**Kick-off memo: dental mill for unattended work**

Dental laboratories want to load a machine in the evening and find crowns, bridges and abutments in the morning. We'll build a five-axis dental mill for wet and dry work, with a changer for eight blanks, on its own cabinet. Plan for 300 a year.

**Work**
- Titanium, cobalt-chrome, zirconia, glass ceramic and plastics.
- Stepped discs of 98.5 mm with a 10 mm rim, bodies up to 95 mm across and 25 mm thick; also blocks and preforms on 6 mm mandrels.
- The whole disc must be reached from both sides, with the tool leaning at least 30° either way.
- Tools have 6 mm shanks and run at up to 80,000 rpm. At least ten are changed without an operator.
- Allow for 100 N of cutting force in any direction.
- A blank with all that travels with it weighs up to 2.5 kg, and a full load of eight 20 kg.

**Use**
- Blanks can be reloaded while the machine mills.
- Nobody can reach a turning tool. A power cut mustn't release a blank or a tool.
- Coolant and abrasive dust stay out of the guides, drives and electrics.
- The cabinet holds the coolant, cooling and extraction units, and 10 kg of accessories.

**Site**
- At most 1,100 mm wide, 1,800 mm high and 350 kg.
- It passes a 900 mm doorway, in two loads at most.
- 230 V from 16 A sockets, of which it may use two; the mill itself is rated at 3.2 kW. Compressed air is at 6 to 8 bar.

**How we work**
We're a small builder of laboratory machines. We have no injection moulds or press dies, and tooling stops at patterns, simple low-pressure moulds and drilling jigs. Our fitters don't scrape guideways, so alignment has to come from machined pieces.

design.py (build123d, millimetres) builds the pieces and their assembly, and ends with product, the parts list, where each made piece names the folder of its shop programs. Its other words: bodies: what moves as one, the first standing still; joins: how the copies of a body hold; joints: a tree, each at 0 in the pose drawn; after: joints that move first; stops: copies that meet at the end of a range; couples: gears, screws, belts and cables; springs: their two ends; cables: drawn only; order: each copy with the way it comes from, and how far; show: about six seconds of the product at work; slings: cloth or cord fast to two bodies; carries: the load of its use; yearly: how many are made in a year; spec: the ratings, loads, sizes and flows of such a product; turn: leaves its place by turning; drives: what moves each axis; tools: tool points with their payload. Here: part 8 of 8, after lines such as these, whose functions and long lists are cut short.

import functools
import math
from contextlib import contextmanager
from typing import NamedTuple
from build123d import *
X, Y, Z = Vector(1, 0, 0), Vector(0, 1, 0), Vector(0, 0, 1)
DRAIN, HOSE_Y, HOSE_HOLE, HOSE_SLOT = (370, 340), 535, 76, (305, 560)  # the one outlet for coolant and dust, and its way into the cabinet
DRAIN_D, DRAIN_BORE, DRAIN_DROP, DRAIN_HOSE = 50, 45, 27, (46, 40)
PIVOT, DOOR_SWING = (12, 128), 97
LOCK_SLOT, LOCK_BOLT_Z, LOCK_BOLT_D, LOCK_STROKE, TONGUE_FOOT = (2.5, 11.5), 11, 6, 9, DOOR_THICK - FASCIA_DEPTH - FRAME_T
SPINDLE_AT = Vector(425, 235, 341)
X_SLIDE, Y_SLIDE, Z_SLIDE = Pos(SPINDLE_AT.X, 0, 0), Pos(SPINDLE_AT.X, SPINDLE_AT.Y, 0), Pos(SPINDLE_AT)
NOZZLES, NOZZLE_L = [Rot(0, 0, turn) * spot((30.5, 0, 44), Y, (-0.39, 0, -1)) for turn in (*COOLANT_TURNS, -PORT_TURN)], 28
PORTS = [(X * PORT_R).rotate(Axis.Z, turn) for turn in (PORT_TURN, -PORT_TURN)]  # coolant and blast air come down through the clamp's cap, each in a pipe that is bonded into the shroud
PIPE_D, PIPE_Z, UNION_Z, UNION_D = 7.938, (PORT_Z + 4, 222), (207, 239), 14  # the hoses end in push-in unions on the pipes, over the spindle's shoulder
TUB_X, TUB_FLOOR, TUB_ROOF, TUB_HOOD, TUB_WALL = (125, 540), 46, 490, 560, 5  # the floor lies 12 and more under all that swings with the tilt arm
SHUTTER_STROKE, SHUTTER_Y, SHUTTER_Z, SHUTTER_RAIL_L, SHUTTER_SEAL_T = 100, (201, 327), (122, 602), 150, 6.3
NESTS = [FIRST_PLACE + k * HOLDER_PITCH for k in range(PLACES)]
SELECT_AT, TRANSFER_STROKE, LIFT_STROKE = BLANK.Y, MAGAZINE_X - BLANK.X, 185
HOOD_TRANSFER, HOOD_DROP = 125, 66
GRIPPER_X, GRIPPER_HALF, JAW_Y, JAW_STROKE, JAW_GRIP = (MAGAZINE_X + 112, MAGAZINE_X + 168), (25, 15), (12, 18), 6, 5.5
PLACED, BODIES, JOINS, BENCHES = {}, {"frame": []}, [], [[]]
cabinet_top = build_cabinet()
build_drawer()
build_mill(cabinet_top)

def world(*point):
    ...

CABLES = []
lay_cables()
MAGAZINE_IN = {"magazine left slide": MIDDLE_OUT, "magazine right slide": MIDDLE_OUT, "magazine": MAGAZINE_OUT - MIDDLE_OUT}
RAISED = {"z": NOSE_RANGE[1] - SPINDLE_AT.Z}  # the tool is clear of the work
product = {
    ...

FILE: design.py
    # Rails: 230 V 16 A from the inlet (switch and breaker) through the filter to the two supplies (5.9 A) and the spindle inverter (7.7 A, as it is limited to 1500 W). The cabinet's three units (5.5 A) have an inlet and a breaker of their own.
    # 48 V 21 A from its supply to the fuse block, and from a fuse each to five servo drives (10 A peak) and three stepper drives (3 A); 24 V 6 A from its supply to controller, safety relay and valve board.
    # Servo drives 1 to 5: Y, Z, tilt, turn-over, X; Z and tilt use the brake output. Stepper drives 1 to 3: select, transfer, lift. Each has one hybrid cable for motor, brake and multi-turn absolute encoder, so no axis needs homing.
    # The inverter feeds the spindle; its control cable carries the bus, safe torque off and the standstill signal. The controller's bus runs from unit to unit; it feeds the panel computer, which reads the touch foil, and the network socket.
    # The controller reads the tool probe, the camera, both RFID antennas, the shutter's two switches, the gripper's sensor, the pressure switches of supply, collet and chuck, and the gap switch that proves a holder's seat.
    # The valve board switches six valves (collet, chuck, sealing air, blast, shutter, gripper), the chamber lamp and the light bar; the fan runs on its fused outlet. The controller's own outputs switch the purge valve and the two openers' valves.
    # A control lead from the controller starts each of the cabinet's units. Earth runs from the inlet to a terminal of its own on the plate's earth bar, and from one terminal each to frame, bed, rear cover and top cover.
    # The safety relay reads both channels of the chamber door's lock, of the shutter's lock, of the magazine door's catch, of the magazine's latch and of the emergency stop. It frees either lock only once the spindle stands, and the shutter's only with the magazine in and its door shut.
    # While the shutter is shut and locked, an open magazine takes torque off the three stepper drives, and milling goes on. While it isn't, an open magazine takes torque off all nine drives, and the spindle can't start.
    # The chamber door, the emergency stop and the screen's stop always take torque off all nine. Each of these also opens the dump valve, which vents the shutter's cylinder. The gripper keeps its air, and has a spring in case that leaks away; collet, chuck and both locks are shut by their springs.
    "cables": CABLES,
    "order": BENCHES[0],
    "show": [
        {"light": True, "move": {"x": -55, "y": 15, "z": -5, "spindle": 1440}, "seconds": 0.8},
        {"move": {"x": -35, "y": 30, "z": 6, "tilt": 12, "turn": 15, "spindle": 2880}, "seconds": 0.7},
        {"move": {"x": -75, "y": 0, "z": 6, "tilt": -12, "turn": -15, "spindle": 4320}, "seconds": 0.7},
        {"move": {"x": -55, "y": 15, "z": RAISED["z"], "tilt": 0, "turn": 0, "spindle": 5760, **MAGAZINE_IN}, "seconds": 1.2},
        {"move": {"turn": 180, "spindle": 7200, "magazine door": -DOOR_SWING, "select": NESTS[3] - SELECT_AT}, "seconds": 1},
        {"move": {"z": -5, "spindle": 8640, "lift": -LIFT_STROKE}, "seconds": 0.8},
        {"move": {"x": -40, "y": 0, "spindle": 10080, "jaw 1": JAW_GRIP, "jaw 2": JAW_GRIP}, "seconds": 0.5},
        {"move": {"z": RAISED["z"], "jaw 1": 0, "jaw 2": 0}, "seconds": 0.3},
        {"move": {"x": -150, "lift": 0, "shutter bolt": LOCK_STROKE}, "seconds": 0.6},
        {"move": {"select": 0, "turn": 90, "shutter": SHUTTER_STROKE}, "seconds": 0.5},
        {"move": {"transfer": HOOD_TRANSFER}, "seconds": 0.4},
        {"move": {"lift": -HOOD_DROP}, "seconds": 0.3},
        {"move": {"transfer": 230}, "seconds": 0.4},
    ],
    "spec": {"grams": 300000, "volts": 230, "watts": 3200,
             "flows": [{"of": "water", "bar": 1, "in": world(SPINDLE_AT + PORTS[0] + Z * (PIPE_Z[1] + 4)), "out": world((Z_SLIDE * NOZZLES[1] * Pos(0, 0, NOZZLE_L - 1)).position), "bore": 2},
                       {"of": "water", "bar": 0, "in": world(*DRAIN, TUB_FLOOR), "out": world(DRAIN[0], DRAIN[1] + 43, TUB_FLOOR - DRAIN_DROP), "bore": 38}]},
}
